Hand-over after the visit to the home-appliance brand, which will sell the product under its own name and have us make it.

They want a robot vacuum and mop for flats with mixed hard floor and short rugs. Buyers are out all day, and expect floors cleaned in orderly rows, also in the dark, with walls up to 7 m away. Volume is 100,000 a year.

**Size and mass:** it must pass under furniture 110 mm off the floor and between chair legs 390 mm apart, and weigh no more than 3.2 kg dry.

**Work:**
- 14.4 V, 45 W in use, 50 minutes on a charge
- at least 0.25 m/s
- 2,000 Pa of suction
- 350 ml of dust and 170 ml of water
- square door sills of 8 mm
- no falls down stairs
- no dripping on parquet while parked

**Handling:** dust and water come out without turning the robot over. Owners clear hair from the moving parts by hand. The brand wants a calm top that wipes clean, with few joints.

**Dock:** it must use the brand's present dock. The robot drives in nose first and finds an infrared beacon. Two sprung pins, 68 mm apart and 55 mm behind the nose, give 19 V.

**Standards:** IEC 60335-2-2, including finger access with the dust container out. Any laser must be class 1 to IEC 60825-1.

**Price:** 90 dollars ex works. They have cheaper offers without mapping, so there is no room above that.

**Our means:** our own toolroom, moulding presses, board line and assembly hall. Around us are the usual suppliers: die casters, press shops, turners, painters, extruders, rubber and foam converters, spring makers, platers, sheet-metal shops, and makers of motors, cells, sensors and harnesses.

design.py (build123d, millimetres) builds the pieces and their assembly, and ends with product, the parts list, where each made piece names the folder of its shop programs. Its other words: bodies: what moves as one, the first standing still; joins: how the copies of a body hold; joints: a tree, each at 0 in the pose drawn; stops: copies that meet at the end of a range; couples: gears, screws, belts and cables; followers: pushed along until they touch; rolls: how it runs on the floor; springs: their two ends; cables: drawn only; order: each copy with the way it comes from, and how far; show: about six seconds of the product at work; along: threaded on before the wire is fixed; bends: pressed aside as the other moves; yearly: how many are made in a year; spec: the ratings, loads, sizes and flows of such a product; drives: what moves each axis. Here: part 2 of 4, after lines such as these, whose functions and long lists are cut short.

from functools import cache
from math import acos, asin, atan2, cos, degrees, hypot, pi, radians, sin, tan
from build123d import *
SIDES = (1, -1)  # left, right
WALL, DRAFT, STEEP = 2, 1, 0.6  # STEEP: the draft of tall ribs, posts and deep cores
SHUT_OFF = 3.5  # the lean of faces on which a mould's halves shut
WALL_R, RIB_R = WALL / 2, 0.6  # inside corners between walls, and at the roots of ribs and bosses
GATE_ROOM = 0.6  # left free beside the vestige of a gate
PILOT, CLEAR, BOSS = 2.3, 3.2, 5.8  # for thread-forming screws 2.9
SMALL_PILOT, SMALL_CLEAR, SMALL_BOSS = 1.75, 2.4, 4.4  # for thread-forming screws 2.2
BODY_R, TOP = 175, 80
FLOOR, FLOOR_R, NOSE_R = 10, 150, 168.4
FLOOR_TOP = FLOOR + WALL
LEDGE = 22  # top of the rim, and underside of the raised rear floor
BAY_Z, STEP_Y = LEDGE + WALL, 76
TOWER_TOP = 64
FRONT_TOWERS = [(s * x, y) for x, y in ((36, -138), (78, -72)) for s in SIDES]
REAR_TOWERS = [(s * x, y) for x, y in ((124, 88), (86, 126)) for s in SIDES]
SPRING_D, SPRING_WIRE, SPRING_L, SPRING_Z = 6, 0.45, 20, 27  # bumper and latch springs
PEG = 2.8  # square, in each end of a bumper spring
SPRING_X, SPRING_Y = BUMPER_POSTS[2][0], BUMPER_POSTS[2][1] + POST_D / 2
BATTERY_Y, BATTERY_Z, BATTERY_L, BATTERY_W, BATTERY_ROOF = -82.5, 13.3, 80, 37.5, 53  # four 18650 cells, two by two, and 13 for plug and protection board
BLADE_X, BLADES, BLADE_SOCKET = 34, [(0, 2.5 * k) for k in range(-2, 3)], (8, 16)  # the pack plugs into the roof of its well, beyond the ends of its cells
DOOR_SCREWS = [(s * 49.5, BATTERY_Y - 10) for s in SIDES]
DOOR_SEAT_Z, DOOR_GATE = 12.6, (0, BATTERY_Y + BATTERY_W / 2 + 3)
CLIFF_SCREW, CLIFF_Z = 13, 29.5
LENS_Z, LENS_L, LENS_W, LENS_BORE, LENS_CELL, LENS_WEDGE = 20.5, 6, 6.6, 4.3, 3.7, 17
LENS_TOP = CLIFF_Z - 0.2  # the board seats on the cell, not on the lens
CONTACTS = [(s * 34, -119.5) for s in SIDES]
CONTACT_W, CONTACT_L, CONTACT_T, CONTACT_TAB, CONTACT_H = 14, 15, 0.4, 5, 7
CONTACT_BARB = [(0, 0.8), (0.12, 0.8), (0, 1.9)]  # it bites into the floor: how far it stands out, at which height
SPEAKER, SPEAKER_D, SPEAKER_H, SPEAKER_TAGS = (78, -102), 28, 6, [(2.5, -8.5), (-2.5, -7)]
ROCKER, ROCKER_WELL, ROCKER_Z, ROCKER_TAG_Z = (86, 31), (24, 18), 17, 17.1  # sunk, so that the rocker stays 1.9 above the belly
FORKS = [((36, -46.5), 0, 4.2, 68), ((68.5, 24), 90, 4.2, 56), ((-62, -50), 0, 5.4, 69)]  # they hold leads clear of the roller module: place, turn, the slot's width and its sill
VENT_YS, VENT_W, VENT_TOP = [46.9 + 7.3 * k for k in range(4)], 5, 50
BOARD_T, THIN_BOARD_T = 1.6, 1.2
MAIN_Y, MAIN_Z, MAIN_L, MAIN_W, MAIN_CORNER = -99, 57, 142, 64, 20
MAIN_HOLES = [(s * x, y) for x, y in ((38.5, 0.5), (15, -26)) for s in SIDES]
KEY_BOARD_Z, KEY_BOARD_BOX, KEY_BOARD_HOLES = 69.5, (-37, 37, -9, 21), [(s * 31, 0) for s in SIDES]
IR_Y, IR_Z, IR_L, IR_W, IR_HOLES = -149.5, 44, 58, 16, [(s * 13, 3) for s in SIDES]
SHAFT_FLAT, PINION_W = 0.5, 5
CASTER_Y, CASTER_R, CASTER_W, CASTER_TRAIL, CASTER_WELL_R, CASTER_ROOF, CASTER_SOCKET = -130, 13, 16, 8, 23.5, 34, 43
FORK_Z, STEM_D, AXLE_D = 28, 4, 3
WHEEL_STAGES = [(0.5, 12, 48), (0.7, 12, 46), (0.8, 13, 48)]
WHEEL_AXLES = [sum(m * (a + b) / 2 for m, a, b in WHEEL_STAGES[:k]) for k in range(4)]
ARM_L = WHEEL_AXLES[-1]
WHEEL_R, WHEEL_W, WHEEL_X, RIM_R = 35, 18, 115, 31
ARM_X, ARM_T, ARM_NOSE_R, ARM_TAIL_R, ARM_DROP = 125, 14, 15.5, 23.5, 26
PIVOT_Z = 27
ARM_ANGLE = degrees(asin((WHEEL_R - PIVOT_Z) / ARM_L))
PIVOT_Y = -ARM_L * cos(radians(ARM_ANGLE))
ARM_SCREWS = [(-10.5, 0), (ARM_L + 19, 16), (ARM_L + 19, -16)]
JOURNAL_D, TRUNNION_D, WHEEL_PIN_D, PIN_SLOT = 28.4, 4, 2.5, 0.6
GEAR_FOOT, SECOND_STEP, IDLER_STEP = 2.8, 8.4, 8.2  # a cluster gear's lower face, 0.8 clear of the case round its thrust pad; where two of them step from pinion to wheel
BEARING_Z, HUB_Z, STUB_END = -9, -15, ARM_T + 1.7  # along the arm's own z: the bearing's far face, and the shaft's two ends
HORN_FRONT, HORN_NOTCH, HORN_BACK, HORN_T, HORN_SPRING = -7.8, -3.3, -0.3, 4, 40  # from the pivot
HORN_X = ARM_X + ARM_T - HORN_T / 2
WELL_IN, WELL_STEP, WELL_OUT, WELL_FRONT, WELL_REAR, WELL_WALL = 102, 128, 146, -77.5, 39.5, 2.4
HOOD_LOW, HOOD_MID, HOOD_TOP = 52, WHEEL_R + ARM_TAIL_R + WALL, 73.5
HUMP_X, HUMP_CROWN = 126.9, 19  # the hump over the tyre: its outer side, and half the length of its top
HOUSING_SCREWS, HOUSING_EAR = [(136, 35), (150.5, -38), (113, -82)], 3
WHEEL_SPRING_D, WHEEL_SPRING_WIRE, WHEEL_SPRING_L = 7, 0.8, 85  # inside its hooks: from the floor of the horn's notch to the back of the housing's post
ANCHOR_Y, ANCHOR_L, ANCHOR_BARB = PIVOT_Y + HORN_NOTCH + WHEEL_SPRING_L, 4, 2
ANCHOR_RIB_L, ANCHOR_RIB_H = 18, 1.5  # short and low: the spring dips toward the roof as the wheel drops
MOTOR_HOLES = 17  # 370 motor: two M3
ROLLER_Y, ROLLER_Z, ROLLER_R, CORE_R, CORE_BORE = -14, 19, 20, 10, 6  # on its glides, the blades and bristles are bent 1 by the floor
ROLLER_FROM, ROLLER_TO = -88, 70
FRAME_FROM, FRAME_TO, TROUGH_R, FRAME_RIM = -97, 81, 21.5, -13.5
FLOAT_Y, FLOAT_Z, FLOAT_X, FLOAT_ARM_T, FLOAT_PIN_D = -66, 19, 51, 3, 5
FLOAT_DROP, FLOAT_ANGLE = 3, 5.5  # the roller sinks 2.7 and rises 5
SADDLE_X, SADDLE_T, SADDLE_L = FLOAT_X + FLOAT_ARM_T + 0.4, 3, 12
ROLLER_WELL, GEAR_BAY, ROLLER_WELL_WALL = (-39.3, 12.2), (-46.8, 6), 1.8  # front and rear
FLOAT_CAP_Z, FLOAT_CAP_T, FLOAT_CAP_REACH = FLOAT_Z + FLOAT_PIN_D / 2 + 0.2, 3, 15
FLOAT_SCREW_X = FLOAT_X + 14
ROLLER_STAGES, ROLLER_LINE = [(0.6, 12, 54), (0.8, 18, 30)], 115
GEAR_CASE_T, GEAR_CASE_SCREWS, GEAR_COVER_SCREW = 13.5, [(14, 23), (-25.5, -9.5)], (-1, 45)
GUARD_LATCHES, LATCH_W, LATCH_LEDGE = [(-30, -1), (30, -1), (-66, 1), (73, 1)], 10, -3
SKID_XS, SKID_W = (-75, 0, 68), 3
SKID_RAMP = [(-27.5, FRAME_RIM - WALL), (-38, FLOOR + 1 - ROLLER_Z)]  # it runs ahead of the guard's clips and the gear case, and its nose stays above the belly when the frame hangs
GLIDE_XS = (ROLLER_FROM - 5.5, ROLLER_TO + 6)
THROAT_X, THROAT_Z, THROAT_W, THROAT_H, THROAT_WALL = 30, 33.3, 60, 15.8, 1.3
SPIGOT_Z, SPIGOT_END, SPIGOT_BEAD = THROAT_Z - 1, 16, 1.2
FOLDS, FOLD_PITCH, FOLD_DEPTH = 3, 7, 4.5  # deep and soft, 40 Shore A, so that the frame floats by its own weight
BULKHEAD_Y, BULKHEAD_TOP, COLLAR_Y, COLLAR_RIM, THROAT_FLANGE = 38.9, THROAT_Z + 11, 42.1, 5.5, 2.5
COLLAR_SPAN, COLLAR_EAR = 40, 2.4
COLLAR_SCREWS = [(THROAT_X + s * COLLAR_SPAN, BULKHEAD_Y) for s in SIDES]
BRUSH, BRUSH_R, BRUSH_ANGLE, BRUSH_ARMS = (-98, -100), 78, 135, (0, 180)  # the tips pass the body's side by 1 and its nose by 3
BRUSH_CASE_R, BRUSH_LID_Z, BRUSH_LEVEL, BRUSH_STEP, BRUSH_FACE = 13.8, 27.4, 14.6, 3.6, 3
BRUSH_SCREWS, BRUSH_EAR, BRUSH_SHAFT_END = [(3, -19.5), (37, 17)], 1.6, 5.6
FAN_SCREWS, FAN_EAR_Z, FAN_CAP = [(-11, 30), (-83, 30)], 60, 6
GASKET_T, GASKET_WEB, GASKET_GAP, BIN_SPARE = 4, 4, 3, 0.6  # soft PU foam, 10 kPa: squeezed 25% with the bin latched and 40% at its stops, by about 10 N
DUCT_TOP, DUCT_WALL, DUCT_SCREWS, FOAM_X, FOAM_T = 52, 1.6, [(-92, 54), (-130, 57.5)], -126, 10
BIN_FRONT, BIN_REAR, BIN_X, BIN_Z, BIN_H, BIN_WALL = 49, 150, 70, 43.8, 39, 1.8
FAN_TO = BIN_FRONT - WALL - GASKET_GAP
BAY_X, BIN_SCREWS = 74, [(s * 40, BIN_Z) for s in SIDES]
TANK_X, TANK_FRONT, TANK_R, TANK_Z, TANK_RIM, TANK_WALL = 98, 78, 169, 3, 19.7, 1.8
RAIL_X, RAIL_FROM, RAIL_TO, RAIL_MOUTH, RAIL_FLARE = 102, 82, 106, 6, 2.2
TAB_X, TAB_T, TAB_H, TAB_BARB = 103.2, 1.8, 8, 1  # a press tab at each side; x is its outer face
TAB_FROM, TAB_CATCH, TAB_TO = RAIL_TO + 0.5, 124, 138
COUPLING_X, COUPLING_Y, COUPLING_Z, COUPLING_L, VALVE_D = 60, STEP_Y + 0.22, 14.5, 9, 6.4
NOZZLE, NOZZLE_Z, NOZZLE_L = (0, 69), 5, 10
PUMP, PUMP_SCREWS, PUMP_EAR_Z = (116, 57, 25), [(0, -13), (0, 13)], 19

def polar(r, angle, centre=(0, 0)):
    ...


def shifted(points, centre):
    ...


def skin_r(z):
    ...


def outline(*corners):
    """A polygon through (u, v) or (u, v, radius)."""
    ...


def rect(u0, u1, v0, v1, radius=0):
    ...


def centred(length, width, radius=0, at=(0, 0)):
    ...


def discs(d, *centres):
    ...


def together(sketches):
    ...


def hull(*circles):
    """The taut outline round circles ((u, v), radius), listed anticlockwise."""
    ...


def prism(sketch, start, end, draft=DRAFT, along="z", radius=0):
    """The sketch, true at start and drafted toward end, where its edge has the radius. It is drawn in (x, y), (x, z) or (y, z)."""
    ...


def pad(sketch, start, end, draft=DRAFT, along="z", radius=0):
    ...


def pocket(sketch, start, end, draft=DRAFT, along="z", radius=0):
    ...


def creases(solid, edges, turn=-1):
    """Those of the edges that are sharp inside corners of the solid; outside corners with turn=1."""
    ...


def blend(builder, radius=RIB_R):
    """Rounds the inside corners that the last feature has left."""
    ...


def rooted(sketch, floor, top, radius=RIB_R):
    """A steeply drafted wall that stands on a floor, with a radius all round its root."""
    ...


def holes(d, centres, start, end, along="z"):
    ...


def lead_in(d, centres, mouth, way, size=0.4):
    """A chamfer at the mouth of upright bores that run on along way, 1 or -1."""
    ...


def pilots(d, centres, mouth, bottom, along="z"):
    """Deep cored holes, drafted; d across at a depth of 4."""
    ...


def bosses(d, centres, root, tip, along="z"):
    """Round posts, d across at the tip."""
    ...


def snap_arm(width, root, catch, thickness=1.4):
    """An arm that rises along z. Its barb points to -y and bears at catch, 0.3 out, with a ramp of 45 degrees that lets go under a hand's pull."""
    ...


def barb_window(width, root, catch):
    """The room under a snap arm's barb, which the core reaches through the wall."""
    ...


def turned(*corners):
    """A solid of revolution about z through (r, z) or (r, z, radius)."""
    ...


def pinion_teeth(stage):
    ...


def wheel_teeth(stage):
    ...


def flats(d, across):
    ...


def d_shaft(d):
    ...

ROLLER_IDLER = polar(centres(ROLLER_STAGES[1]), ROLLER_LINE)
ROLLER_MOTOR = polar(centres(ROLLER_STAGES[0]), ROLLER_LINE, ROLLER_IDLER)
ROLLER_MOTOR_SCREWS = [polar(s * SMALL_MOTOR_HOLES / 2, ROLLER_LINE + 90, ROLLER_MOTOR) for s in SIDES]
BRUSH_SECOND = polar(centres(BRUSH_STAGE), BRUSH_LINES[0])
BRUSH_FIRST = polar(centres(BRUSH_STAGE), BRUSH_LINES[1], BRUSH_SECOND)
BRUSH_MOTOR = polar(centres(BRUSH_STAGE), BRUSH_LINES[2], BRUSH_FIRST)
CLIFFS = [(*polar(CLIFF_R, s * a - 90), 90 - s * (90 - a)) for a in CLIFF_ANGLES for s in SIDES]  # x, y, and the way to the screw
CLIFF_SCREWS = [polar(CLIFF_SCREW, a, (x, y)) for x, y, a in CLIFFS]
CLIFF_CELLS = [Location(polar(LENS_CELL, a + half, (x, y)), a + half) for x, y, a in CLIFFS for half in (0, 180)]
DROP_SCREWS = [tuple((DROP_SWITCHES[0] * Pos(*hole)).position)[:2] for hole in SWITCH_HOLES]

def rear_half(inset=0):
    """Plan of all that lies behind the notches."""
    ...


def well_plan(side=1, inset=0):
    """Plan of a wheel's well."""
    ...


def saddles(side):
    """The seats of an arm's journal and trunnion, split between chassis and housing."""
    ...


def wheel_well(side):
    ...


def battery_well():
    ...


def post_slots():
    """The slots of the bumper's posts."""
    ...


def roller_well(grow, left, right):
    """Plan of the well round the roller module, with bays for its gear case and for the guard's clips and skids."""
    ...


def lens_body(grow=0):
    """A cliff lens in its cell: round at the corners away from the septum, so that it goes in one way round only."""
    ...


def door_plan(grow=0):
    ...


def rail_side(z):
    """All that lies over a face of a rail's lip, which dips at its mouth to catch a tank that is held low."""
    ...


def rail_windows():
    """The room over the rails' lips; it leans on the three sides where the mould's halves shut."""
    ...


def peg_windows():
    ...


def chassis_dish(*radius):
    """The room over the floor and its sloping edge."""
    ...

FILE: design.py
def make_chassis():
    rim, root, caster = LEDGE - WALL, FLOOR + 1, (0, CASTER_Y)
    main_screws, ir_screws = shifted(MAIN_HOLES, (0, MAIN_Y)), shifted(IR_HOLES, (0, IR_Y))
    housing_screws = [(s * x, y) for s in SIDES for x, y in HOUSING_SCREWS]
    float_screws = [(s * FLOAT_SCREW_X, FLOAT_Y) for s in SIDES]
    pump_screws = shifted(PUMP_SCREWS, PUMP)
    with BuildPart() as chassis:
        # Dish, rim and raised rear floor
        plan = (discs(2 * NOSE_R) & rect(-200, 200, -200, 20)) + (discs(2 * skin_r(LEDGE)) & rear_half(-0.6))
        pad(plan & rect(-200, 200, -200, STEP_Y + 0.3), LEDGE, FLOOR)
        dish = chassis_dish()
        room = dish & prism(rect(-200, 200, WELL_FRONT - 4, STEP_Y - WALL + 0.2), LEDGE, FLOOR)
        add(room, mode=Mode.SUBTRACT)
        add(chassis_dish(WALL) & prism(rect(-200, 200, -200, WELL_FRONT - 3), LEDGE, FLOOR, 0), mode=Mode.SUBTRACT)  # rounded where the nose meets sills
        fillet(creases(chassis.part, chassis.edges().filter_by_position(Axis.Y, STEP_Y - 3, STEP_Y)), WALL_R)
        add(room & prism(centred(8, 8, 0, (COUPLING_X, STEP_Y)), LEDGE, FLOOR), mode=Mode.SUBTRACT)  # a flat seat for the coupling's bead
        lip = skin_r(BAY_Z) - WALL - 0.3
        add(turned((0, LEDGE), (lip, LEDGE), (lip, BAY_Z - 1.2), (lip - 2, BAY_Z), (0, BAY_Z)) & prism(rect(-200, 200, STEP_Y - WALL + 0.2, 200), LEDGE, BAY_Z, 0))  # its bevel leads the bin in
        fillet(creases(chassis.part, chassis.edges().filter_by_position(Axis.Y, STEP_Y, STEP_Y + 1)), WALL_R)
        pad((discs(2 * lip) - discs(2 * (lip - WALL))) & rect(-200, 0, VENT_YS[0] - 2.3, VENT_YS[-1] + 2.3), LEDGE, BAY_Z, 0)  # backs the bars of the exhaust
        # Wells. The roller's wall is notched for its arms, its throat and the left wheel's motor
        add([rooted(well_plan(s, -0.17), FLOOR_TOP, PIVOT_Z, WALL_R) for s in SIDES])
        add(rooted(roller_well(ROLLER_WELL_WALL + 0.2, WELL_IN + 1, -WELL_IN - 1), FLOOR_TOP, PIVOT_Z))
        pocket(roller_well(0.3, WELL_IN + 0.2, -WELL_IN - 0.2), PIVOT_Z, FLOOR_TOP, STEEP)
        pocket(together([rect(s * (FLOAT_X - 1), s * (FLOAT_X + FLOAT_ARM_T + 1), FLOAT_Y, ROLLER_Y) for s in SIDES]), PIVOT_Z, FLOOR_TOP, STEEP)
        pocket(centred(THROAT_W + 2 * (THROAT_WALL + FOLD_DEPTH), 20, 0, (THROAT_X, SPIGOT_END)), PIVOT_Z, 18, STEEP)
        holes(JOURNAL_D + 0.4, [(PIVOT_Y, PIVOT_Z)], 86, WELL_IN, "x")
        pad(centred(BATTERY_L + 5.2, BATTERY_W + 5.2, 4, (0, BATTERY_Y)), root, BATTERY_ROOF, STEEP)
        pad(door_plan(1.9), root, FLOOR_TOP + 1.6, 0)
        blend(chassis, WALL_R)
        add(rooted(discs(2 * (CASTER_WELL_R + WALL), caster), FLOOR_TOP, CASTER_ROOF + WALL, WALL_R))
        pad(centred(14, 4, 0, (0, CASTER_Y + CASTER_WELL_R + WALL)), root, CASTER_ROOF + WALL)
        bosses(8.4, [caster], CASTER_ROOF, CASTER_SOCKET)
        blend(chassis, WALL_R)
        pad(discs(SPEAKER_D + 3.2, SPEAKER), root, FLOOR_TOP + 3, 0)
        blend(chassis)
        pad(centred(*[size + 2 * WALL for size in ROCKER_WELL], 3, ROCKER), root, ROCKER_Z + WALL)
        blend(chassis)
        pad(together([Location((x, y), a) * centred(2 * LENS_CELL + LENS_L + 3.4, LENS_W + 3.4, 3.5) for x, y, a in CLIFFS]), root, CLIFF_Z, STEEP)
        blend(chassis)
        for at, turn, width, sill in FORKS:
            add(rooted(Location(at, turn) * centred(width + 4.2, 2.6), FLOOR_TOP, sill + 6.5))
            pocket(Location(at, turn) * centred(width, 5), sill + 6.5, sill)
        # Towers and bosses
        pad(discs(10.6, *FRONT_TOWERS), root, TOWER_TOP, STEEP)
        blend(chassis)
        pad(discs(10.4, *REAR_TOWERS), LEDGE + 1, TOWER_TOP, STEEP)
        blend(chassis, WALL_R)
        bosses(11.6, DOOR_SCREWS, root, DOOR_SEAT_Z + 3.6)
        bosses(BOSS, DOOR_SCREWS, DOOR_SEAT_Z + 3, DOOR_SEAT_Z + 10.5)
        screwed = [(housing_screws[::3] + housing_screws[2::3], root, PIVOT_Z, FLOOR_TOP), (housing_screws[1::3], root, PIVOT_Z, rim - 0.1),
                   (float_screws, root, FLOAT_CAP_Z, FLOOR_TOP), (shifted(BRUSH_SCREWS, BRUSH), root, BRUSH_LID_Z - BRUSH_EAR, 18), (pump_screws, root, PUMP_EAR_Z, FLOOR_TOP),
                   (ir_screws, CASTER_ROOF + 1, IR_Z, CASTER_ROOF + WALL)]
        for places, foot, tip, _ in screwed:
            bosses(BOSS, places, foot, tip)
            blend(chassis)
        for places, tip in ((DUCT_SCREWS, DUCT_TOP - DUCT_WALL), (FAN_SCREWS[:1], FAN_EAR_Z)):
            bosses(BOSS, places, root, tip)
            blend(chassis)
            pocket(discs(3.6, *places), FLOOR, tip - 9, STEEP)
            holes(PILOT, places, tip - 9, tip)
        bosses(SMALL_BOSS, CLIFF_SCREWS, root, CLIFF_Z)
        for places, foot, bottom in ((main_screws[:2], BATTERY_ROOF - 1, BATTERY_ROOF - 1), (main_screws[2:], CASTER_ROOF + 1, MAIN_Z - 9)):
            bosses(SMALL_BOSS, places, foot, MAIN_Z)
            pilots(SMALL_PILOT, places, MAIN_Z, bottom)
        # Saddles of the roller frame, bulkhead of the throat, guides and stops of the bin
        pad(together([centred(SADDLE_T, SADDLE_L, 0, (s * (SADDLE_X + SADDLE_T / 2), FLOAT_Y)) for s in SIDES]), root, FLOAT_CAP_Z, STEEP)
        blend(chassis)
        add(rooted(rect(THROAT_X - COLLAR_SPAN, THROAT_X + COLLAR_SPAN, BULKHEAD_Y - 0.2, BULKHEAD_Y + WALL + 0.2) + discs(BOSS + 0.7, *COLLAR_SCREWS), FLOOR_TOP, BULKHEAD_TOP))
        pocket(discs(3.6, *COLLAR_SCREWS), FLOOR, BULKHEAD_TOP - 9, STEEP)
        holes(PILOT, COLLAR_SCREWS, BULKHEAD_TOP - 9, BULKHEAD_TOP)
        pad(together([rect(s * BAY_X, s * (BAY_X + 2.2), STEP_Y, 148) for s in SIDES]), LEDGE + 1, BAY_Z + 16, STEEP)
        blend(chassis)
        stop = BIN_FRONT - WALL - BIN_SPARE + 0.14
        pad(rect(THROAT_X + 35.5, THROAT_X + 38, BULKHEAD_Y + 1, stop) + rect(-72, -64, FAN_TO + 0.2, stop), root, BAY_Z + 8, STEEP)
        add([rooted(rect(x - 1, x + 1, stop - 1, STEP_Y - WALL + 0.5), FLOOR_TOP, BAY_Z) for x in (-65.5, -25)])
        # Seats of the bumper's springs; rails of the tank, and the lugs that its tabs catch on
        for s in SIDES:
            pad(rect(s * SPRING_X - 3.6, s * SPRING_X + 3.6, SPRING_Y + SPRING_L, SPRING_Y + SPRING_L + 2), root, SPRING_Z + 4, 0)
            add(prism(rect(s * (RAIL_X - 3), s * (RAIL_X + 2), RAIL_FROM, RAIL_TO), LEDGE, FLOOR, STEEP) & prism(rail_side(TANK_RIM - 2.2), -BODY_R, BODY_R, 0, "x"))
            pad(rect(s * (TAB_X + 0.2), s * (TAB_X + 3), TAB_CATCH + 0.1, TAB_CATCH + 5), LEDGE, TANK_RIM - TAB_H + 2, STEEP)
        add(rail_windows(), mode=Mode.SUBTRACT)
        add(turned((FLOOR_R, FLOOR), (FLOOR_R + 10, rim, WALL), (180, rim), (180, FLOOR)) & prism(rect(-200, 200, -200, STEP_Y + 1), 0, LEDGE, 0), mode=Mode.SUBTRACT)
        add(prism(Pos(*BRUSH) * brush_case_plan(-2.3), 17, FLOOR) - dish)  # a level seat for the side brush's gearbox
        pocket(Pos(*BRUSH) * brush_case_plan(-0.3), LEDGE, FLOOR_TOP)
        add(peg_windows(), mode=Mode.SUBTRACT)
        pad(together([centred(PEG, PEG, 0, (s * SPRING_X, SPRING_Y + SPRING_L - PEG / 2)) for s in SIDES]), SPRING_Z - PEG / 2, SPRING_Z + PEG / 2, 0)
        # Hollows from below
        add([wheel_well(1), wheel_well(-1), battery_well(), *post_slots(), *saddles(1), *saddles(-1)], mode=Mode.SUBTRACT)
        pocket(door_plan(0.3) + centred(5, 2 * GATE_ROOM, 0, DOOR_GATE), FLOOR, FLOOR + 1.8, 0)
        pocket(discs(9.4, *DOOR_SCREWS), FLOOR, DOOR_SEAT_Z + 1.6)
        pocket(centred(*ROCKER_WELL, 1, ROCKER), FLOOR, ROCKER_Z, radius=RIB_R)
        pocket(discs(2 * CASTER_WELL_R, caster), FLOOR, CASTER_ROOF, radius=WALL_R)
        holes(STEM_D + 0.2, [caster], CASTER_ROOF, CASTER_SOCKET)
        lead_in(STEM_D + 0.2, [caster], CASTER_ROOF, 1)
        pocket(discs(7.4, *FRONT_TOWERS), FLOOR, TOWER_TOP - WALL, STEEP, radius=0.3)
        pocket(discs(7.2, *REAR_TOWERS), LEDGE, TOWER_TOP - WALL, STEEP, radius=0.3)
        holes(CLEAR, FRONT_TOWERS + REAR_TOWERS, TOWER_TOP - WALL, TOWER_TOP)
        for places, _, tip, bottom in screwed:
            pilots(PILOT, places, tip, bottom)
        holes(PILOT, DOOR_SCREWS, DOOR_SEAT_Z, DOOR_SEAT_Z + 10.5)
        # Cliff sensors: lamp and receiver each have a black cell of their own, and the septum between runs from the board down to the belly
        pilots(SMALL_PILOT, CLIFF_SCREWS, CLIFF_Z, LEDGE - 1)
        add([cell * lens_body(0.1) for cell in CLIFF_CELLS], mode=Mode.SUBTRACT)
        pocket(together([cell * centred(2 * GATE_ROOM, 2.6, 0, (LENS_L / 2, 0)) for cell in CLIFF_CELLS]), CLIFF_Z, CLIFF_Z - 1.6, 0)
        pocket(together([cell * discs(LENS_BORE + 0.6) for cell in CLIFF_CELLS]), FLOOR, LENS_Z, STEEP)
        # Openings in the floor
        through = [roller_well(0, WELL_IN - 2, 2 - WELL_IN), discs(14, BRUSH), discs(4, NOZZLE)]
        through += [centred(CONTACT_TAB - 0.02, 1.2, 0, (x, y + s * (CONTACT_L / 2 - 0.6))) for x, y in CONTACTS for s in SIDES]
        pocket(together(through), FLOOR, FLOOR_TOP, 0)
        pocket(centred(19.2, 12.9, 0, ROCKER), ROCKER_Z, ROCKER_Z + WALL, 0)  # rocker switch KCD1
        holes(SPEAKER_D + 0.2, [SPEAKER], FLOOR_TOP, FLOOR_TOP + 3)
        holes(2.4, [SPEAKER] + [polar(6.5, 60 * k, SPEAKER) for k in range(6)], FLOOR, FLOOR_TOP)
        pocket(centred(*[size + 0.1 for size in BLADE_SOCKET], 0, (BLADE_X, BATTERY_Y)), BATTERY_ROOF - WALL, BATTERY_ROOF, 0)
        # Notches and cross holes
        pocket(outline((FLOAT_Y - 2.6, FLOAT_Z - 2.6, 2.5), (FLOAT_Y + 2.6, FLOAT_Z - 2.6, 2.5), (FLOAT_Y + 2.7, FLOAT_CAP_Z + 1), (FLOAT_Y - 2.7, FLOAT_CAP_Z + 1)), FLOAT_X, FLOAT_X + 8, 0, "x")
        pocket(outline((FLOAT_Y - 2.6, FLOAT_Z - 2.6, 2.5), (FLOAT_Y + 2.6, FLOAT_Z - 2.6, 2.5), (FLOAT_Y + 2.7, FLOAT_CAP_Z + 1), (FLOAT_Y - 2.7, FLOAT_CAP_Z + 1)), -FLOAT_X, -FLOAT_X - 8, 0, "x")
        half, sill = THROAT_W / 2 + THROAT_WALL, THROAT_Z - THROAT_H / 2 - THROAT_WALL
        pocket(outline((THROAT_X - half + 0.2, sill, 4.3), (THROAT_X + half - 0.2, sill, 4.3), (THROAT_X + half + 0.2, sill + 30), (THROAT_X - half - 0.2, sill + 30)), BULKHEAD_Y - 1, BULKHEAD_Y + 3, 0, "y")
        holes(4.4, [(COUPLING_X, COUPLING_Z)], STEP_Y - 3, STEP_Y + 1, "y")
    return chassis.part


def make_battery_door():
    with BuildPart() as door:
        pad(door_plan(), FLOOR, FLOOR + 1.8, 0)
        pad(discs(9, *DOOR_SCREWS), FLOOR + 1.8, DOOR_SEAT_Z + 1.6)
        pad(together([rect(x - 0.6, x + 0.6, BATTERY_Y - 17, BATTERY_Y + 17) for x in (-24, 0, 24)]), FLOOR + 1.8, BATTERY_Z, 0)  # ribs under the pack
        pocket(discs(6.2, *DOOR_SCREWS), FLOOR, DOOR_SEAT_Z, 0)
        holes(CLEAR, DOOR_SCREWS, DOOR_SEAT_Z, DOOR_SEAT_Z + 2)
    return door.part


def make_cliff_lens():
    """A cup round a lamp or a receiver, shut in by the board. Its floor is a wedge that turns the beam 10 degrees, so that the two cross on the ground."""
    floor, rise = LENS_Z + 1.5, 3 * tan(radians(LENS_WEDGE))
    wedge = outline((-3, floor + rise), (3, floor - rise), (3, CLIFF_Z), (-3, CLIFF_Z))
    with BuildPart() as lens:
        add(lens_body())
        split(bisect_by=Plane.XY.offset(LENS_TOP), keep=Keep.BOTTOM)
        add(prism(discs(LENS_BORE), CLIFF_Z, LENS_Z) & prism(wedge, -3, 3, 0, "y"), mode=Mode.SUBTRACT)
    return lens.part


def make_charging_plate():
    """z = 0 on its upper face; the tabs go up through the floor."""
    with BuildPart() as plate:
        for inset, mode in ((0, Mode.ADD), (CONTACT_T, Mode.SUBTRACT)):
            y, z, r = CONTACT_L / 2 - inset, inset - CONTACT_T, 2 * CONTACT_T - inset
            add(prism(outline((-y, z, r), (y, z, r), (y, CONTACT_H), (-y, CONTACT_H)), -CONTACT_TAB / 2, CONTACT_TAB / 2, 0, "x"), mode=mode)
        pad(centred(CONTACT_W, CONTACT_L - 4 * CONTACT_T - 1, 1.5), -CONTACT_T, 0, 0)
        barbs = together([outline(*[(s * (CONTACT_TAB / 2 + out), z) for out, z in CONTACT_BARB]) for s in SIDES])
        for s in SIDES:
            pad(barbs, s * CONTACT_L / 2, s * (CONTACT_L / 2 - CONTACT_T), 0, "y")
        holes(1.5, [(0, CONTACT_H - 2.2)], -CONTACT_L, CONTACT_L, "y")  # solder eyes
    return plate.part


def coil(d, wire, length):
    with BuildPart() as spring:
        pad(discs(d) - discs(d - 2 * wire), 0, length, 0)
    return spring.part


def make_return_spring():
    return coil(SPRING_D, SPRING_WIRE, SPRING_L)


def make_wheel_spring():
    return coil(WHEEL_SPRING_D, WHEEL_SPRING_WIRE, WHEEL_SPRING_L)


# Boards


def main_board_plan():
    x, y = MAIN_L / 2, MAIN_W / 2
    return [(-x + MAIN_CORNER, -y), (x - MAIN_CORNER, -y), (x, -y + MAIN_CORNER), (x, y), (-x, y), (-x, -y + MAIN_CORNER)]


def box_plan(x0, x1, y0, y1, corner=2):
    return [(x0 + corner, y0), (x1 - corner, y0), (x1, y0 + corner), (x1, y1 - corner), (x1 - corner, y1), (x0 + corner, y1), (x0, y1 - corner), (x0, y0 + corner)]


IR_PLAN = box_plan(-IR_L / 2, IR_L / 2, -IR_W / 2, IR_W / 2)
CLIFF_PLAN = box_plan(-9.2, CLIFF_SCREW + 3.5, -5.2, 5.2, 2.5)


def board(plan, screws, d, thickness):
    with BuildPart() as laminate:
        pad(outline(*plan), 0, thickness, 0)
        holes(d, screws, 0, thickness)
    return laminate.part


def make_main_board():
    return board(main_board_plan(), MAIN_HOLES, SMALL_CLEAR, BOARD_T)


def make_key_board():
    return board(box_plan(*KEY_BOARD_BOX), KEY_BOARD_HOLES, CLEAR, BOARD_T)


def make_infrared_board():
    return board(IR_PLAN, IR_HOLES, CLEAR, BOARD_T)


def make_cliff_board():
    return board(CLIFF_PLAN, [(CLIFF_SCREW, 0)], SMALL_CLEAR, THIN_BOARD_T)


# Caster


def axle_seat():
    """Open below, with a slit that frees a barbed finger behind the axle: the wheel pulls out by hand, to be cleared of hair."""
    r = AXLE_D / 2 - 0.025
    way = outline((-r, 0), (-r, -2.2), (-2.5, -4.5), (2.5, -4.5), (0.95, -1.7), (0.95, 0), (r, 0), (r, 8), (0.3, 8), (0.3, 0))
    return Pos(CASTER_TRAIL, CASTER_R) * (discs(2 * r) + way)


def make_caster_fork():
    cheek = CASTER_W / 2 + 1
    side = outline((-9, FORK_Z + 0.5), (CASTER_TRAIL - 5, CASTER_R - 4, 2), (CASTER_TRAIL + 3.7, CASTER_R - 4, 0.8), (CASTER_TRAIL + 4.2, FORK_Z + 0.5))
    with BuildPart() as fork:
        pad(discs(41), FORK_Z, FORK_Z + WALL, 0)
        add(prism(side, -15, 15, 0, "x") & prism(together([rect(s * (cheek - 0.2), s * (cheek + 2.9), -15, 20) for s in SIDES]), FORK_Z + 0.5, 5, STEEP))
        bosses(9, [(0, 0)], FORK_Z + WALL, CASTER_ROOF)
        holes(STEM_D - 0.06, [(0, 0)], FORK_Z, CASTER_ROOF)
        lead_in(STEM_D - 0.06, [(0, 0)], FORK_Z, 1)
        pocket(axle_seat(), -15, 15, 0, "x")
    return fork.part


def make_caster_wheel():
    half, hub = CASTER_W / 2, CASTER_W / 2 + 0.4
    side = [(1.6, hub), (3.4, hub), (3.6, 1.1, WALL_R), (CASTER_R - 2.6, 1.1, WALL_R), (CASTER_R - 2.4, half), (CASTER_R - 0.9, half, 0.8)]
    with BuildPart() as wheel:
        add(turned(*side, (CASTER_R, 0), *[(c[0], -c[1], *c[2:]) for c in side[::-1]]))
    return wheel.part


STEM_HEAD, STEM_GROOVE, STEM_L = (7, 1.4), CASTER_SOCKET + 0.2 - FORK_Z, 17.5


def make_caster_stem():
    r, head_r, head = STEM_D / 2, STEM_HEAD[0] / 2, STEM_HEAD[1]
    with BuildPart() as stem:
        add(turned((0, -head), (head_r, -head, 0.4), (head_r, 0), (r, 0), (r, STEM_L - 0.4), (r - 0.4, STEM_L), (0, STEM_L)))
        pocket(discs(2 * STEM_D) - discs(3.2), STEM_GROOVE, STEM_GROOVE + 0.65, 0)  # DIN 6799 3.2
    return stem.part


# Wheel modules. The arm's x runs from its pivot to the wheel, its z outward.


def arm_plan(inset=0):
    return hull(((0, 0), ARM_NOSE_R - inset), ((ARM_L, 0), ARM_TAIL_R - inset))


def make_left_arm():
    axle, pins = (ARM_L, 0), [(x, 0) for x in WHEEL_AXLES[1:3]]
    shoulder = WELL_IN + WELL_WALL + 0.5 - ARM_X
    horn = outline((HORN_FRONT, 11), (HORN_BACK, 11), (HORN_BACK, HORN_SPRING + 4), (HORN_FRONT, HORN_SPRING + 4, 1), (HORN_FRONT, HORN_SPRING + 2), (HORN_NOTCH, HORN_SPRING + 1), (HORN_NOTCH, HORN_SPRING - 1), (HORN_FRONT, HORN_SPRING - 3))
    with BuildPart() as arm:
        pad(arm_plan(), ARM_T, 0)
        pad(discs(5.4, *ARM_SCREWS[1:]), ARM_T, 0)
        blend(arm, WALL_R)
        pad(horn.rotate(Axis.Z, -ARM_ANGLE), ARM_T, ARM_T - HORN_T)
        blend(arm, WALL_R)
        pocket(arm_plan(WALL), ARM_T, WALL, radius=WALL_R)
        bosses(SMALL_BOSS, ARM_SCREWS[:1], 1, ARM_T)
        pilots(SMALL_PILOT, ARM_SCREWS, ARM_T, WALL + 2)
        # Sleeve round the motor: it is the arm's inner journal
        add(turned((11.8, WALL / 2), (11.8, 0), (12.4, 0, RIB_R - 0.1), (12.7, shoulder - 4), (JOURNAL_D / 2 - 0.05, shoulder - 4), (JOURNAL_D / 2, shoulder), (ARM_NOSE_R - 0.55, shoulder), (ARM_NOSE_R - 0.3, 0), (ARM_NOSE_R - 0.3, WALL / 2)))
        holes(6.6, [(0, 0)], 0, WALL)
        holes(CLEAR, [(0, s * MOTOR_HOLES / 2) for s in SIDES], 0, WALL)
        # Bearing seat, for a 688
        bosses(19.8, [axle], 0, BEARING_Z - 1.5)
        blend(arm, WALL_R)
        pocket(discs(16.6, axle), WALL, BEARING_Z + 5, 2)
        holes(15.97, [axle], BEARING_Z + 5, BEARING_Z)
        holes(13.6, [axle], BEARING_Z, BEARING_Z - 2)
        pad(discs(5.5, *pins), WALL, WALL + 0.7, 0)
        holes(WHEEL_PIN_D - 0.02, pins, 1, WALL + 1)
    return arm.part


def make_right_arm():
    with BuildPart() as arm:
        add(mirror(make_left_arm(), Plane.XZ, mode=Mode.PRIVATE))
    return arm.part


def make_arm_cover():
    top = ARM_T + WALL
    with BuildPart() as cover:
        pad(arm_plan() + discs(5.4, *ARM_SCREWS[1:]), ARM_T, top, 0)
        bosses(8, [(0, 0)], ARM_T, 9.6)
        pad(discs(8.5), top, WELL_OUT - WELL_WALL - 0.3 - ARM_X, 0)
        pad(discs(10, (ARM_L, 0)), top, top + 1.5, 0)
        holes(TRUNNION_D - 0.04, [(0, 0)], 10.8, top + 4)
        # Blind seats carry the far ends of the gear pins and keep them in; the first is a slot, which takes up the scatter of their distance
        with BuildSketch(mode=Mode.PRIVATE) as slot, Locations((WHEEL_AXLES[1], 0)):
            SlotOverall(WHEEL_PIN_D + PIN_SLOT, WHEEL_PIN_D + 0.06)
        pocket(slot.sketch + discs(WHEEL_PIN_D, (WHEEL_AXLES[2], 0)), ARM_T, top - 0.9, 0)
        pocket(offset(slot.sketch, 0.3, mode=Mode.PRIVATE), ARM_T, ARM_T + 0.3, 45)
        holes(6.2, [(ARM_L, 0)], ARM_T, STUB_END + GATE_ROOM)
        lead_in(6.2, [(ARM_L, 0)], ARM_T, 1, 0.3)
        lead_in(WHEEL_PIN_D, [(WHEEL_AXLES[2], 0)], ARM_T, 1, 0.3)
        holes(SMALL_CLEAR, ARM_SCREWS, ARM_T, top)
    return cover.part


def dish(stage, hub_d, face, floor):
    """Thins a gear wheel to a web between hub and rim."""
    pocket(discs(stage[0] * (stage[2] - 3) - 3.2) - discs(hub_d), face, floor, 0)


def pinion(stage, shaft_d):
    """A light press on its motor's shaft; the flat carries the torque."""
    with BuildPart() as gear:
        pad(pinion_teeth(stage), 0, PINION_W, 0)
        pocket(d_shaft(shaft_d - 0.02), 0, PINION_W, 0)
        lead_in(shaft_d - 0.02, [(0, 0)], 0, 1, 0.3)
    return gear.part


def make_motor_pinion():
    return pinion(WHEEL_STAGES[0], 2)


def make_first_gear():
    with BuildPart() as gear:
        pad(wheel_teeth(WHEEL_STAGES[0]), 3, 7.5, 0)
        dish(WHEEL_STAGES[0], 8.6, 3, 5.3)
        pad(discs(8.6), 3, GEAR_FOOT, 0)
        pad(pinion_teeth(WHEEL_STAGES[1]), 7.5, 13.3, 0)
        pad(discs(5), 13.3, 13.8, 0)
        holes(WHEEL_PIN_D + 0.12, [(0, 0)], 2, 14)
    return gear.part


def make_second_gear():
    with BuildPart() as gear:
        pad(wheel_teeth(WHEEL_STAGES[1]), SECOND_STEP, 13, 0)
        dish(WHEEL_STAGES[1], 7, 13, 10.6)
        pad(pinion_teeth(WHEEL_STAGES[2]), GEAR_FOOT, SECOND_STEP, 0)
        pad(discs(5), 13, 13.8, 0)
        holes(WHEEL_PIN_D + 0.12, [(0, 0)], 2, 14)
    return gear.part


def make_output_gear():
    with BuildPart() as gear:
        pad(wheel_teeth(WHEEL_STAGES[2]), 3, 8, 0)
        dish(WHEEL_STAGES[2], 9, 8, 5.4)
        bosses(9.8, [(0, 0)], 3, BEARING_Z + 5)
        pad(discs(8.03), BEARING_Z + 5, BEARING_Z, 0)
        pad(flats(7.8, 6), BEARING_Z, HUB_Z, STEEP)
        pad(discs(8.6), 8, ARM_T - 0.2)
        pad(discs(6), ARM_T - 0.2, STUB_END, 0)
        pocket(discs(3.6), STUB_END, BEARING_Z + 3, STEEP)
        pilots(PILOT, [(0, 0)], HUB_Z, BEARING_Z + 3)
    return gear.part


WHEEL_MID = WHEEL_X - ARM_X


def wheel_rim():
    near, far = WHEEL_MID + WHEEL_W / 2, WHEEL_MID - WHEEL_W / 2
    return turned((0, far), (RIM_R - 0.15, far), (RIM_R, WHEEL_MID - 1.5, RIB_R), (RIM_R + 0.8, WHEEL_MID - 1), (RIM_R + 0.8, WHEEL_MID + 1), (RIM_R, WHEEL_MID + 1.5, RIB_R), (RIM_R - 0.15, near), (0, near))


def make_wheel_hub():
    near, far = WHEEL_MID + WHEEL_W / 2, WHEEL_MID - WHEEL_W / 2
    with BuildPart() as hub:
        add(wheel_rim())
        pocket(discs(2 * RIM_R - 3.8), near, HUB_Z)
        pad(discs(25), HUB_Z, -4)  # lip over the bearing's boss, against hair
        pad(together([rect(11.6, RIM_R - 1.5, -0.75, 0.75).rotate(Axis.Z, 60 * k + 30) for k in range(6)]), HUB_Z, -7)
        fillet(creases(hub.part, hub.edges().filter_by_position(Axis.Z, HUB_Z - 0.1, -8)), WALL_R)
        pocket(discs(2 * RIM_R - 4), far, HUB_Z - 1.7, 0, radius=WALL_R)
        pocket(discs(21.8), -4, HUB_Z, radius=WALL_R)
        bosses(10.5, [(0, 0)], HUB_Z, BEARING_Z)
        blend(hub, WALL_R)
        pocket(flats(7.85, 6.05), BEARING_Z, HUB_Z, STEEP)
        holes(CLEAR, [(0, 0)], HUB_Z - 2, HUB_Z)
    return hub.part


TREAD_BLOCKS = 20


def make_tyre():
    with BuildPart() as tyre:
        for row in SIDES:
            grooves = [outline((WHEEL_R - 1.6, -1.3), (WHEEL_R + 1, -2), (WHEEL_R + 1, 2), (WHEEL_R - 1.6, 1.3)).rotate(Axis.Z, 360 * (k + row / 4) / TREAD_BLOCKS) for k in range(TREAD_BLOCKS)]
            pad(discs(2 * WHEEL_R) - grooves, WHEEL_MID, WHEEL_MID + row * WHEEL_W / 2, 0)
        add(wheel_rim(), mode=Mode.SUBTRACT)
    return tyre.part


def hood(inset=0):
    """The left wheel housing's outside, or with an inset the room in it: a stepped box over the arm, and a hump over the tyre."""
    w = WALL * bool(inset)
    step, crown = 0.6 - WELL_REAR + w, HUMP_CROWN - 0.4 * w
    spread = HOOD_TOP - HOOD_MID + 3
    roof = outline((-90, 0), (-90, HOOD_LOW - w), (step, HOOD_LOW - w, WALL_R + w), (step + 0.1, HOOD_MID - w, WALL_R + WALL - w), (50, HOOD_MID - w), (50, 0))
    hump = outline(*[(s * y, *rest) for s in SIDES for y, *rest in [(crown + spread, HOOD_TOP - w - spread), (crown, HOOD_TOP - w, 8 - w)][::s]])
    walls = prism(well_plan(1, inset), PIVOT_Z, TOP, STEEP)
    over_tyre = prism(rect(90, HUMP_X - w, -50, 50), HOOD_MID, TOP, STEEP) + prism(rect(90, HUMP_X - w, -50, 50), HOOD_MID, PIVOT_Z, 0)
    tiers = [walls & prism(roof, 90, 160, 0, "x"), walls & over_tyre & prism(hump, 90, 160, 0, "x")]
    if inset:
        tiers = [tier.solid().fillet(WALL_R, [e for e in creases(tier, tier.edges(), 1) if e.center().Z > tier.bounding_box().min.Z + 1]) for tier in tiers]
    return together(tiers)


def under_anchor(side=1):
    """The room under the barb of the spring's post, which the core reaches through the roof; its three free sides lean."""
    foot, top = HOOD_MID - WALL - 1, PIVOT_Z + HORN_SPRING + ANCHOR_BARB
    half, reach = [size + (top - foot) * tan(radians(SHUT_OFF)) for size in (PEG / 2, ANCHOR_BARB)]
    return prism(centred(2 * half, 2 * reach, 0, (side * HORN_X, ANCHOR_Y)), foot, top, SHUT_OFF) & prism(rect(-BODY_R, BODY_R, ANCHOR_Y, BODY_R), 0, TOP, 0)


def make_left_housing():
    spring_z = PIVOT_Z + HORN_SPRING
    stop = PIVOT_Y + HORN_BACK / cos(radians(ARM_DROP)) + (HOOD_LOW - PIVOT_Z) * tan(radians(ARM_DROP))
    with BuildPart() as housing:
        add(hood())
        blend(housing)
        pad(together([hull((c, 4.4), ((c[0] + u, c[1] + v), 4.4)) for c, (u, v) in zip(HOUSING_SCREWS, ((0, -6), (-6, 0), (0, 6)))]), PIVOT_Z, PIVOT_Z + HOUSING_EAR, 0)
        blend(housing, WALL_R)
        add([hood(WELL_WALL)] + saddles(1), mode=Mode.SUBTRACT)
        holes(CLEAR, HOUSING_SCREWS, PIVOT_Z, PIVOT_Z + HOUSING_EAR)
        pocket(rect(HORN_X - 2.5, HORN_X + 2.5, PIVOT_Y + HORN_FRONT - 1.2, stop), HOOD_LOW - WALL, HOOD_LOW, 0)  # its end stops the dropped arm
        bosses(SMALL_BOSS, DROP_SCREWS, HOOD_LOW - 1, HOOD_LOW - 7.2)
        blend(housing)
        holes(SMALL_PILOT, DROP_SCREWS, HOOD_LOW - 8, HOOD_LOW)
        # Post of the spring's hook, on a rib
        pad(rect(HORN_X - 1, HORN_X + 1, ANCHOR_Y - ANCHOR_RIB_L, ANCHOR_Y - 2, 0.8), HOOD_MID, HOOD_MID + ANCHOR_RIB_H, 0)
        blend(housing)
        pad(rect(HORN_X - 1.5, HORN_X + 1.5, ANCHOR_Y - ANCHOR_L, ANCHOR_Y + 0.12), HOOD_MID - 1, spring_z + 4, STEEP)
        add(under_anchor(), mode=Mode.SUBTRACT)
        pad(rect(HORN_X - PEG / 2, HORN_X + PEG / 2, ANCHOR_Y, ANCHOR_Y + ANCHOR_BARB), spring_z + ANCHOR_BARB, spring_z + 4, 0)
    return housing.part


def make_right_housing():
    with BuildPart() as housing:
        add(mirror(make_left_housing(), Plane.YZ, mode=Mode.PRIVATE))
    return housing.part


# Roller module


def trough(r, foot, draft=2):
    """Section of the roller's trough; its legs spread for draft."""
    spread = -foot * tan(radians(draft))
    return (discs(2 * r) & rect(-r, r, 0, r)) + outline((-r, 0), (-r - spread, foot), (r + spread, foot), (r, 0))


def throat_section(grow, z=THROAT_Z):
    return centred(THROAT_W + 2 * grow, THROAT_H + 2 * grow, 3 + grow, (THROAT_X, z))


def trough_room():
    room = (prism(trough(TROUGH_R, FRAME_RIM), FRAME_FROM, FRAME_TO, 0, "x") & prism(rect(FRAME_FROM + 2.2, FRAME_TO - 1.9, -40, 40), FRAME_RIM, 30, STEEP)).solid()
    return room.fillet(WALL_R, [e for e in creases(room, room.edges(), 1) if e.center().Z > FRAME_RIM + 1])


def spigot_bore():
    return prism(throat_section(-1.5, SPIGOT_Z - ROLLER_Z), SPIGOT_END - ROLLER_Y, 0, STEEP, "y")


def frame_notches():
    """Seats of the gear case's boss and of the bearing block, open below."""
    return [prism(trough(12.7, FRAME_RIM), FRAME_TO - 4, FRAME_TO + 1, 0, "x"), prism(trough(7.15, FRAME_RIM, SHUT_OFF), FRAME_FROM - 2, FRAME_FROM + 4, 0, "x")]


FLOAT_PIVOT = (FLOAT_Y - ROLLER_Y, FLOAT_Z - ROLLER_Z)
SPIGOT_FLAT = (THROAT_X - THROAT_W / 2 + 3, THROAT_X + THROAT_W / 2 - 3)
LEDGE_Y = TROUGH_R + WALL + 1.6  # how far the guard's catches stand out


def float_arm_side():
    """An arm of the frame, seen from the side: its foot and its shoulder are the stops."""
    (y, z), r = FLOAT_PIVOT, FLOAT_PIN_D / 2
    foot = FLOOR_TOP - ROLLER_Z + (ROLLER_WELL[0] - FLOAT_Y) * tan(radians(FLOAT_DROP))
    stop = FLOAT_CAP_Z - ROLLER_Z - FLOAT_CAP_REACH * tan(radians(FLOAT_ANGLE))
    return outline((y - r, z + r, 1.5), (y - r, z - r - 1, 1.5), (y + 16, foot), (-TROUGH_R, foot), (-TROUGH_R + 3, 13), (y + FLOAT_CAP_REACH + 3, stop), (y + FLOAT_CAP_REACH, stop), (y + 1, z + r))


def trough_body():
    return prism(trough(TROUGH_R + WALL, FRAME_RIM), FRAME_FROM, FRAME_TO, 0, "x") & prism(rect(FRAME_FROM, FRAME_TO + 5, -40, 40), FRAME_RIM, 30, STEEP)

def make_roller_frame():
    tip, crown = SPIGOT_END - ROLLER_Y, SPIGOT_Z - ROLLER_Z + THROAT_H / 2
    bead = outline((tip - SPIGOT_BEAD, crown), (tip, crown), (tip, crown + SPIGOT_BEAD), (tip - SPIGOT_BEAD, crown + 0.2))
    with BuildPart() as frame:
        add(trough_body())
        pad(throat_section(0.55, SPIGOT_Z - ROLLER_Z), 0, tip, STEEP, "y")
        blend(frame)
        pad(bead, *SPIGOT_FLAT, 0, "x")  # the throat's cuff lies behind it, where a rising frame would peel it off
        for s in SIDES:
            add(prism(float_arm_side(), FRAME_FROM, FRAME_TO, 0, "x") & prism(rect(s * FLOAT_X, s * (FLOAT_X + FLOAT_ARM_T), FLOAT_PIVOT[0] - 10, -10), FRAME_RIM, 15, STEEP))
            pad(discs(FLOAT_PIN_D - 0.1, FLOAT_PIVOT), s * (FLOAT_X + 1), s * (FLOAT_X + FLOAT_ARM_T + 4), 0, "x")
        pad(together([rect(x - LATCH_W / 2, x + LATCH_W / 2, s * (TROUGH_R + 1), s * (LEDGE_Y + 0.12)) for x, s in GUARD_LATCHES]), FRAME_RIM, LATCH_LEDGE, STEEP)
        for (u, v), low in zip(GEAR_CASE_SCREWS, (12, FRAME_RIM)):
            pad(Pos(u, v) * trough(2.9, low - v), FRAME_TO - 10, FRAME_TO, 0, "x")
        add([trough_room(), spigot_bore()] + frame_notches(), mode=Mode.SUBTRACT)
        holes(PILOT, GEAR_CASE_SCREWS, FRAME_TO - 8.5, FRAME_TO, "x")
    return frame.part


def make_float_cap():
    """About its screw: it shuts the saddle, and stops the frame's arm when that has risen. Two lugs astride the saddle keep it from turning."""
    arm, saddle, end = FLOAT_X - FLOAT_SCREW_X, SADDLE_X - FLOAT_SCREW_X, SADDLE_L / 2
    with BuildPart() as cap:
        pad(rect(arm, 4.5, -5, 5, 2) + rect(arm, saddle + SADDLE_T + 0.5, -end - 2.5, end + 2.5, 0.5), 0, FLOAT_CAP_T, 0)
        pad(rect(arm - 1, arm + 3.4, -FLOAT_CAP_REACH, FLOAT_CAP_REACH, 1), 0, FLOAT_CAP_T, 0)
        pad(together([rect(saddle + 0.2, saddle + SADDLE_T, s * end, s * (end + 2.2)) for s in SIDES]), 0, -3, 6)
        holes(CLEAR, [(0, 0)], 0, FLOAT_CAP_T)
    return cap.part


GUARD_CLIPS = [Location((x, s * (LEDGE_Y + 0.3), 0), (0, 0, 90 - 90 * s)) for x, s in GUARD_LATCHES]


def guard_windows():
    return [place * barb_window(LATCH_W - 1, FRAME_RIM, LATCH_LEDGE + 0.05) for place in GUARD_CLIPS]


def make_roller_guard():
    under, half = FRAME_RIM - WALL, TROUGH_R + WALL + 0.5
    nose, top = SKID_RAMP[1][0], SKID_RAMP[1][1] + 1
    skid = outline((2 - half, under), *SKID_RAMP, (nose + 0.1, top), (-half - 0.5, top), (-half - 0.3, FRAME_RIM), (2 - half, FRAME_RIM))
    glide = outline((-7, under), (-1, -ROLLER_Z, 4), (10, -ROLLER_Z, 4), (16, under))
    roots = GUARD_LATCHES + [(x, -1) for x in SKID_XS]  # each clip and each skid stands on a broad pad
    with BuildPart() as guard:
        pad(rect(FRAME_FROM, FRAME_TO - 0.5, -half, half, 2), under, FRAME_RIM, 0)
        pad(together([rect(x - LATCH_W / 2 - 2, x + LATCH_W / 2 + 2, s * 20, s * (LEDGE_Y + 2)) for x, s in roots]), under, FRAME_RIM, 0)
        pocket(rect(ROLLER_FROM - 3, ROLLER_TO + 3, -16.5, 15.5, 2), under, FRAME_RIM, 0)  # clear of the end caps' flanges
        add(guard_windows(), mode=Mode.SUBTRACT)
        add([place * snap_arm(LATCH_W - 1, FRAME_RIM, LATCH_LEDGE + 0.05) for place in GUARD_CLIPS])
        add(prism(skid, FRAME_FROM, FRAME_TO, 0, "x") & prism(together([centred(SKID_W, 30, 0, (x, -25)) for x in SKID_XS]), under, 0, STEEP))  # they lift the frame over sills and the edges of rugs
        add(prism(glide, FRAME_FROM, FRAME_TO, 0, "x") & prism(together([centred(2.6, 40, 0, (x, 0)) for x in GLIDE_XS]), under, -ROLLER_Z))  # the frame rides on these, which set the roller's bite
        pad(rect(FRAME_FROM + 0.2, FRAME_FROM + 2.1, -6.8, 6.8), FRAME_RIM, -7.1)  # holds the bearing block up
        pad(together([rect(x, x + 1.6, y - 2, y + 2) for x in (FRAME_FROM + 2.35, FRAME_TO - 3.7) for y in (-17.5, 17.5)]), FRAME_RIM, FRAME_RIM + 3, 3)  # locate it between the frame's ends
    return guard.part


SCRAPER_SECTION = [(13, -3.3), (13.8, -3.5), (18, -1.2), (23, -1.2), (23, 0), (17, 0)]


def make_scraper():
    with BuildPart() as lip:
        pad(outline(*SCRAPER_SECTION), ROLLER_FROM, ROLLER_TO, 0, "x")
    return lip.part


SLOT = [(CORE_R + 1, -1), (8, -1), (8, -2), (5.8, -2), (5.8, 2), (8, 2), (8, 1), (CORE_R + 1, 1)]
BLADE_SECTION = [(5.9, -1.9), (7.9, -1.9), (7.9, -0.9), (CORE_R + 1, -0.9), (ROLLER_R, -0.45), (ROLLER_R, 0.45), (CORE_R + 1, 0.9), (7.9, 0.9), (7.9, 1.9), (5.9, 1.9)]
ROLLER_L = ROLLER_TO - ROLLER_FROM


def make_roller_core():
    with BuildPart() as core:
        pad(discs(2 * CORE_R) - [centred(CORE_BORE, CORE_BORE)] - [outline(*SLOT).rotate(Axis.Z, 90 * k) for k in range(4)], 0, ROLLER_L, 0)
    return core.part


def make_roller_blade():
    with BuildPart() as blade:
        pad(outline(*BLADE_SECTION), 0, ROLLER_L, 0)
    return blade.part


def make_bristle_strip():
    with BuildPart() as strip:
        pad(outline(*BLADE_SECTION[:4], *BLADE_SECTION[6:]), 0, ROLLER_L, 0)
        pad(discs(2.6, *[(0, ROLLER_L * (k + 0.5) / 36) for k in range(36)]), ROLLER_R - 0.1, CORE_R + 0.5, 3.5, "x")
    return strip.part


def roller_end():
    """Flange and plug of an end cap; z = 0 at the core's end."""
    pad(discs(27), 0, 2, 0)
    pad(centred(CORE_BORE + 0.06, CORE_BORE + 0.06), 0, -3, 0)
    pad(centred(CORE_BORE, CORE_BORE), -3, -10)


def make_drive_cap():
    with BuildPart() as cap:
        roller_end()
        pad(discs(10), 2, 5.7, STEEP)
        pad(centred(6.8, 6.8, 0.8), 5.7, 11, 0)
        pad(centred(6.8, 6.8, 0.8), 11, 14, 10)  # tapered, so that the roller tilts out of its socket
        pocket(discs(3.4), 14, -10, STEEP)
    return cap.part


def make_idle_cap():
    with BuildPart() as cap:
        roller_end()
        pad(discs(10), 2, 4.2, 0)
        pad(discs(5), 4.2, 4.9, 0)
        holes(2.95, [(0, 0)], -3, 5)  # blind: the pin is shut in between this floor and the block
        pocket(discs(3), -10, -4.5)
    return cap.part


SEAL_D, SEAL_BORE, SEAL_T = 20, 9.8, 3


def make_hair_seal():
    with BuildPart() as ring:
        pad(discs(SEAL_D) - discs(SEAL_BORE), 0, SEAL_T, 0)
    return ring.part


def make_bearing_block():
    """z = 0 at its face toward the roller; it seats a 623."""
    with BuildPart() as block:
        pad(discs(19), 0, 1.8, 0)
        pad(trough(6.9, -7), 1.8, 6.4, STEEP)
        holes(9.97, [(0, 0)], 0, 4.2)
        lead_in(9.97, [(0, 0)], 0, 1)
        holes(8, [(0, 0)], 4.2, 5.2)
    return block.part


def gear_case_plan(inset=0):
    rounds = [((0, 0), 15.6), (GEAR_CASE_SCREWS[0], 4.4), (GEAR_COVER_SCREW, 4.4), (ROLLER_MOTOR, 15), (GEAR_CASE_SCREWS[1], 4.4)]
    return hull(*[(c, r - inset) for c, r in rounds])


def make_gear_case():
    """x and y are the robot's y and z; z = 0 on the frame's end."""
    posts = GEAR_CASE_SCREWS + [GEAR_COVER_SCREW]
    with BuildPart() as case:
        pad(gear_case_plan(), GEAR_CASE_T, 0)
        pocket(gear_case_plan(1.8), GEAR_CASE_T, WALL, radius=WALL_R)
        bosses(6.4, posts, 1, GEAR_CASE_T)
        pilots(CLEAR + 0.2, GEAR_CASE_SCREWS, GEAR_CASE_T, 0)
        pilots(PILOT, posts[2:], GEAR_CASE_T, WALL)
        pad(discs(25), 0, -6)
        holes(20.97, [(0, 0)], -4, WALL)  # seats a 6801
        lead_in(20.97, [(0, 0)], WALL, -1, 0.6)
        holes(18.6, [(0, 0)], -6, -4)
        holes(10.2, [ROLLER_MOTOR], 0, WALL)
        holes(2.7, ROLLER_MOTOR_SCREWS, 0, WALL)
        pad(discs(5.5, ROLLER_IDLER), WALL, WALL + 0.7, 0)
        holes(WHEEL_PIN_D - 0.02, [ROLLER_IDLER], 1, WALL + 1)
    return case.part


def make_gear_cover():
    with BuildPart() as cover:
        pad(gear_case_plan(), GEAR_CASE_T, GEAR_CASE_T + WALL, 0)
        holes(CLEAR, GEAR_CASE_SCREWS + [GEAR_COVER_SCREW], 0, 20)
        pad(discs(6, ROLLER_IDLER), GEAR_CASE_T + WALL, GEAR_CASE_T + WALL + 0.8, 0)
        holes(WHEEL_PIN_D, [ROLLER_IDLER], 0, GEAR_CASE_T + 1.6)  # blind: it carries the far end of the gear pin and keeps it in
        holes(3.2, [(0, 0)], 0, 20)
        lead_in(3.2, [(0, 0)], GEAR_CASE_T, 1, 0.3)
        lead_in(WHEEL_PIN_D, [ROLLER_IDLER], GEAR_CASE_T, 1, 0.3)
    return cover.part


def make_roller_pinion():
    return pinion(ROLLER_STAGES[0], 2.3)


def make_roller_idler():
    with BuildPart() as gear:
        pad(wheel_teeth(ROLLER_STAGES[0]), IDLER_STEP, 12.6, 0)
        dish(ROLLER_STAGES[0], 6.5, 12.6, 10.4)
        pad(pinion_teeth(ROLLER_STAGES[1]), GEAR_FOOT, IDLER_STEP, 0)
        pocket(discs(9.6) - discs(6), GEAR_FOOT, 5.8, 0)
        pad(discs(5), 12.6, GEAR_CASE_T - 0.2, 0)
        holes(WHEEL_PIN_D + 0.12, [(0, 0)], 2, 14)
    return gear.part


def make_roller_gear():
    with BuildPart() as gear:
        pad(wheel_teeth(ROLLER_STAGES[1]), 3, 7.7, 0)
        dish(ROLLER_STAGES[1], 13.6, 3, 5.5)
        pad(discs(14), 5.5, 1, 2)
        pad(discs(12.04), 1, -5, 0)
        pad(discs(4.5), 7.7, GEAR_CASE_T - 0.2, STEEP)
        pad(discs(3), GEAR_CASE_T - 0.2, GEAR_CASE_T + WALL, 0)
        pocket(centred(7.1, 7.1, 0.8), -5, 5, STEEP)
        pocket(centred(8.1, 8.1, 1.4), -5, -1.5, 9.5)
    return gear.part


def throat_body(wall):
    start, steps = SPIGOT_END - SPIGOT_BEAD, 2 * FOLDS
    folds = [(start + k * FOLD_PITCH / 2, k % 2 * FOLD_DEPTH, SPIGOT_Z + (THROAT_Z - SPIGOT_Z) * k / steps) for k in range(steps + 1)]
    sections = [(SPIGOT_END - 6, 0, SPIGOT_Z), *folds, (COLLAR_Y - 0.1, 0, THROAT_Z)]
    with BuildPart() as body:
        loft([Plane.XZ.offset(-y) * throat_section(bulge + wall, z) for y, bulge, z in sections], ruled=True)
    return body.part


def make_throat():
    """A bellows. One cuff is stretched over the roller frame's spigot, behind its bead; the other over the collar's, with a flange that the collar traps against the bulkhead."""
    with BuildPart() as throat:
        add(throat_body(THROAT_WALL))
        pad(throat_section(THROAT_WALL + THROAT_FLANGE), COLLAR_Y - 0.1, COLLAR_Y - THROAT_WALL, 0, "y")
        add(throat_body(0), mode=Mode.SUBTRACT)
    return throat.part


MOUTH = (THROAT_X - 27, THROAT_X + 27, 28, THROAT_Z + 6.4)
GASKET_HOLE = (THROAT_X - 27.5, THROAT_X + 27.5, 28.5, THROAT_Z + THROAT_H / 2)
GASKET_BOX = [edge + way * GASKET_WEB for edge, way in zip(GASKET_HOLE, (-1, 1, -1, 1))]


def make_throat_collar():
    """It drops in behind the bulkhead, is screwed down by two ears, and backs the gasket that the bin's door presses."""
    tip, top, inner, outer = COLLAR_Y - 6, BULKHEAD_TOP + COLLAR_EAR, COLLAR_SPAN - 5, COLLAR_SPAN + 4.5
    yoke = outline(*[(THROAT_X + s * x, z) for s in SIDES for x, z in [(inner, BULKHEAD_TOP - 8), (outer, BULKHEAD_TOP), (outer, top)][::s]])
    with BuildPart() as collar:
        pad(throat_section(COLLAR_RIM) + yoke, COLLAR_Y, FAN_TO, 0, "y")
        for s in SIDES:
            near, far, nose = THROAT_X + s * inner, THROAT_X + s * outer, BULKHEAD_Y - 4.5
            ear = outline((near, COLLAR_Y), (near + s * 0.2, nose, 3), (far - s * 0.2, nose, 3), (far, COLLAR_Y))
            add(prism(ear, BULKHEAD_TOP, top, 0) & prism(rect(-BODY_R, BODY_R, BULKHEAD_TOP, top), COLLAR_Y, nose, STEEP, "y"))
        holes(CLEAR, COLLAR_SCREWS, BULKHEAD_TOP, top)
        pad(throat_section(0.3), COLLAR_Y, tip, STEEP, "y")
        blend(collar)
        loft([Plane.XZ.offset(-tip) * throat_section(-1.3), Plane.XZ.offset(-FAN_TO) * rect(*MOUTH, 1.7)], ruled=True, mode=Mode.SUBTRACT)
    return collar.part


def make_throat_gasket():
    with BuildPart() as gasket:
        pad(rect(*GASKET_BOX, 6) - rect(*GASKET_HOLE, 2), 0, GASKET_T, 0)
    return gasket.part


# Side brush. Heights are those over the floor.


def brush_case_plan(inset=0):
    return hull(*[(c, BRUSH_CASE_R - inset) for c in ((0, 0), BRUSH_MOTOR, BRUSH_FIRST, BRUSH_SECOND)])


def brush_ears():
    return together([hull((c, 4), (near, 6)) for c, near in zip(BRUSH_SCREWS, ((1, -8), (29, 11)))])
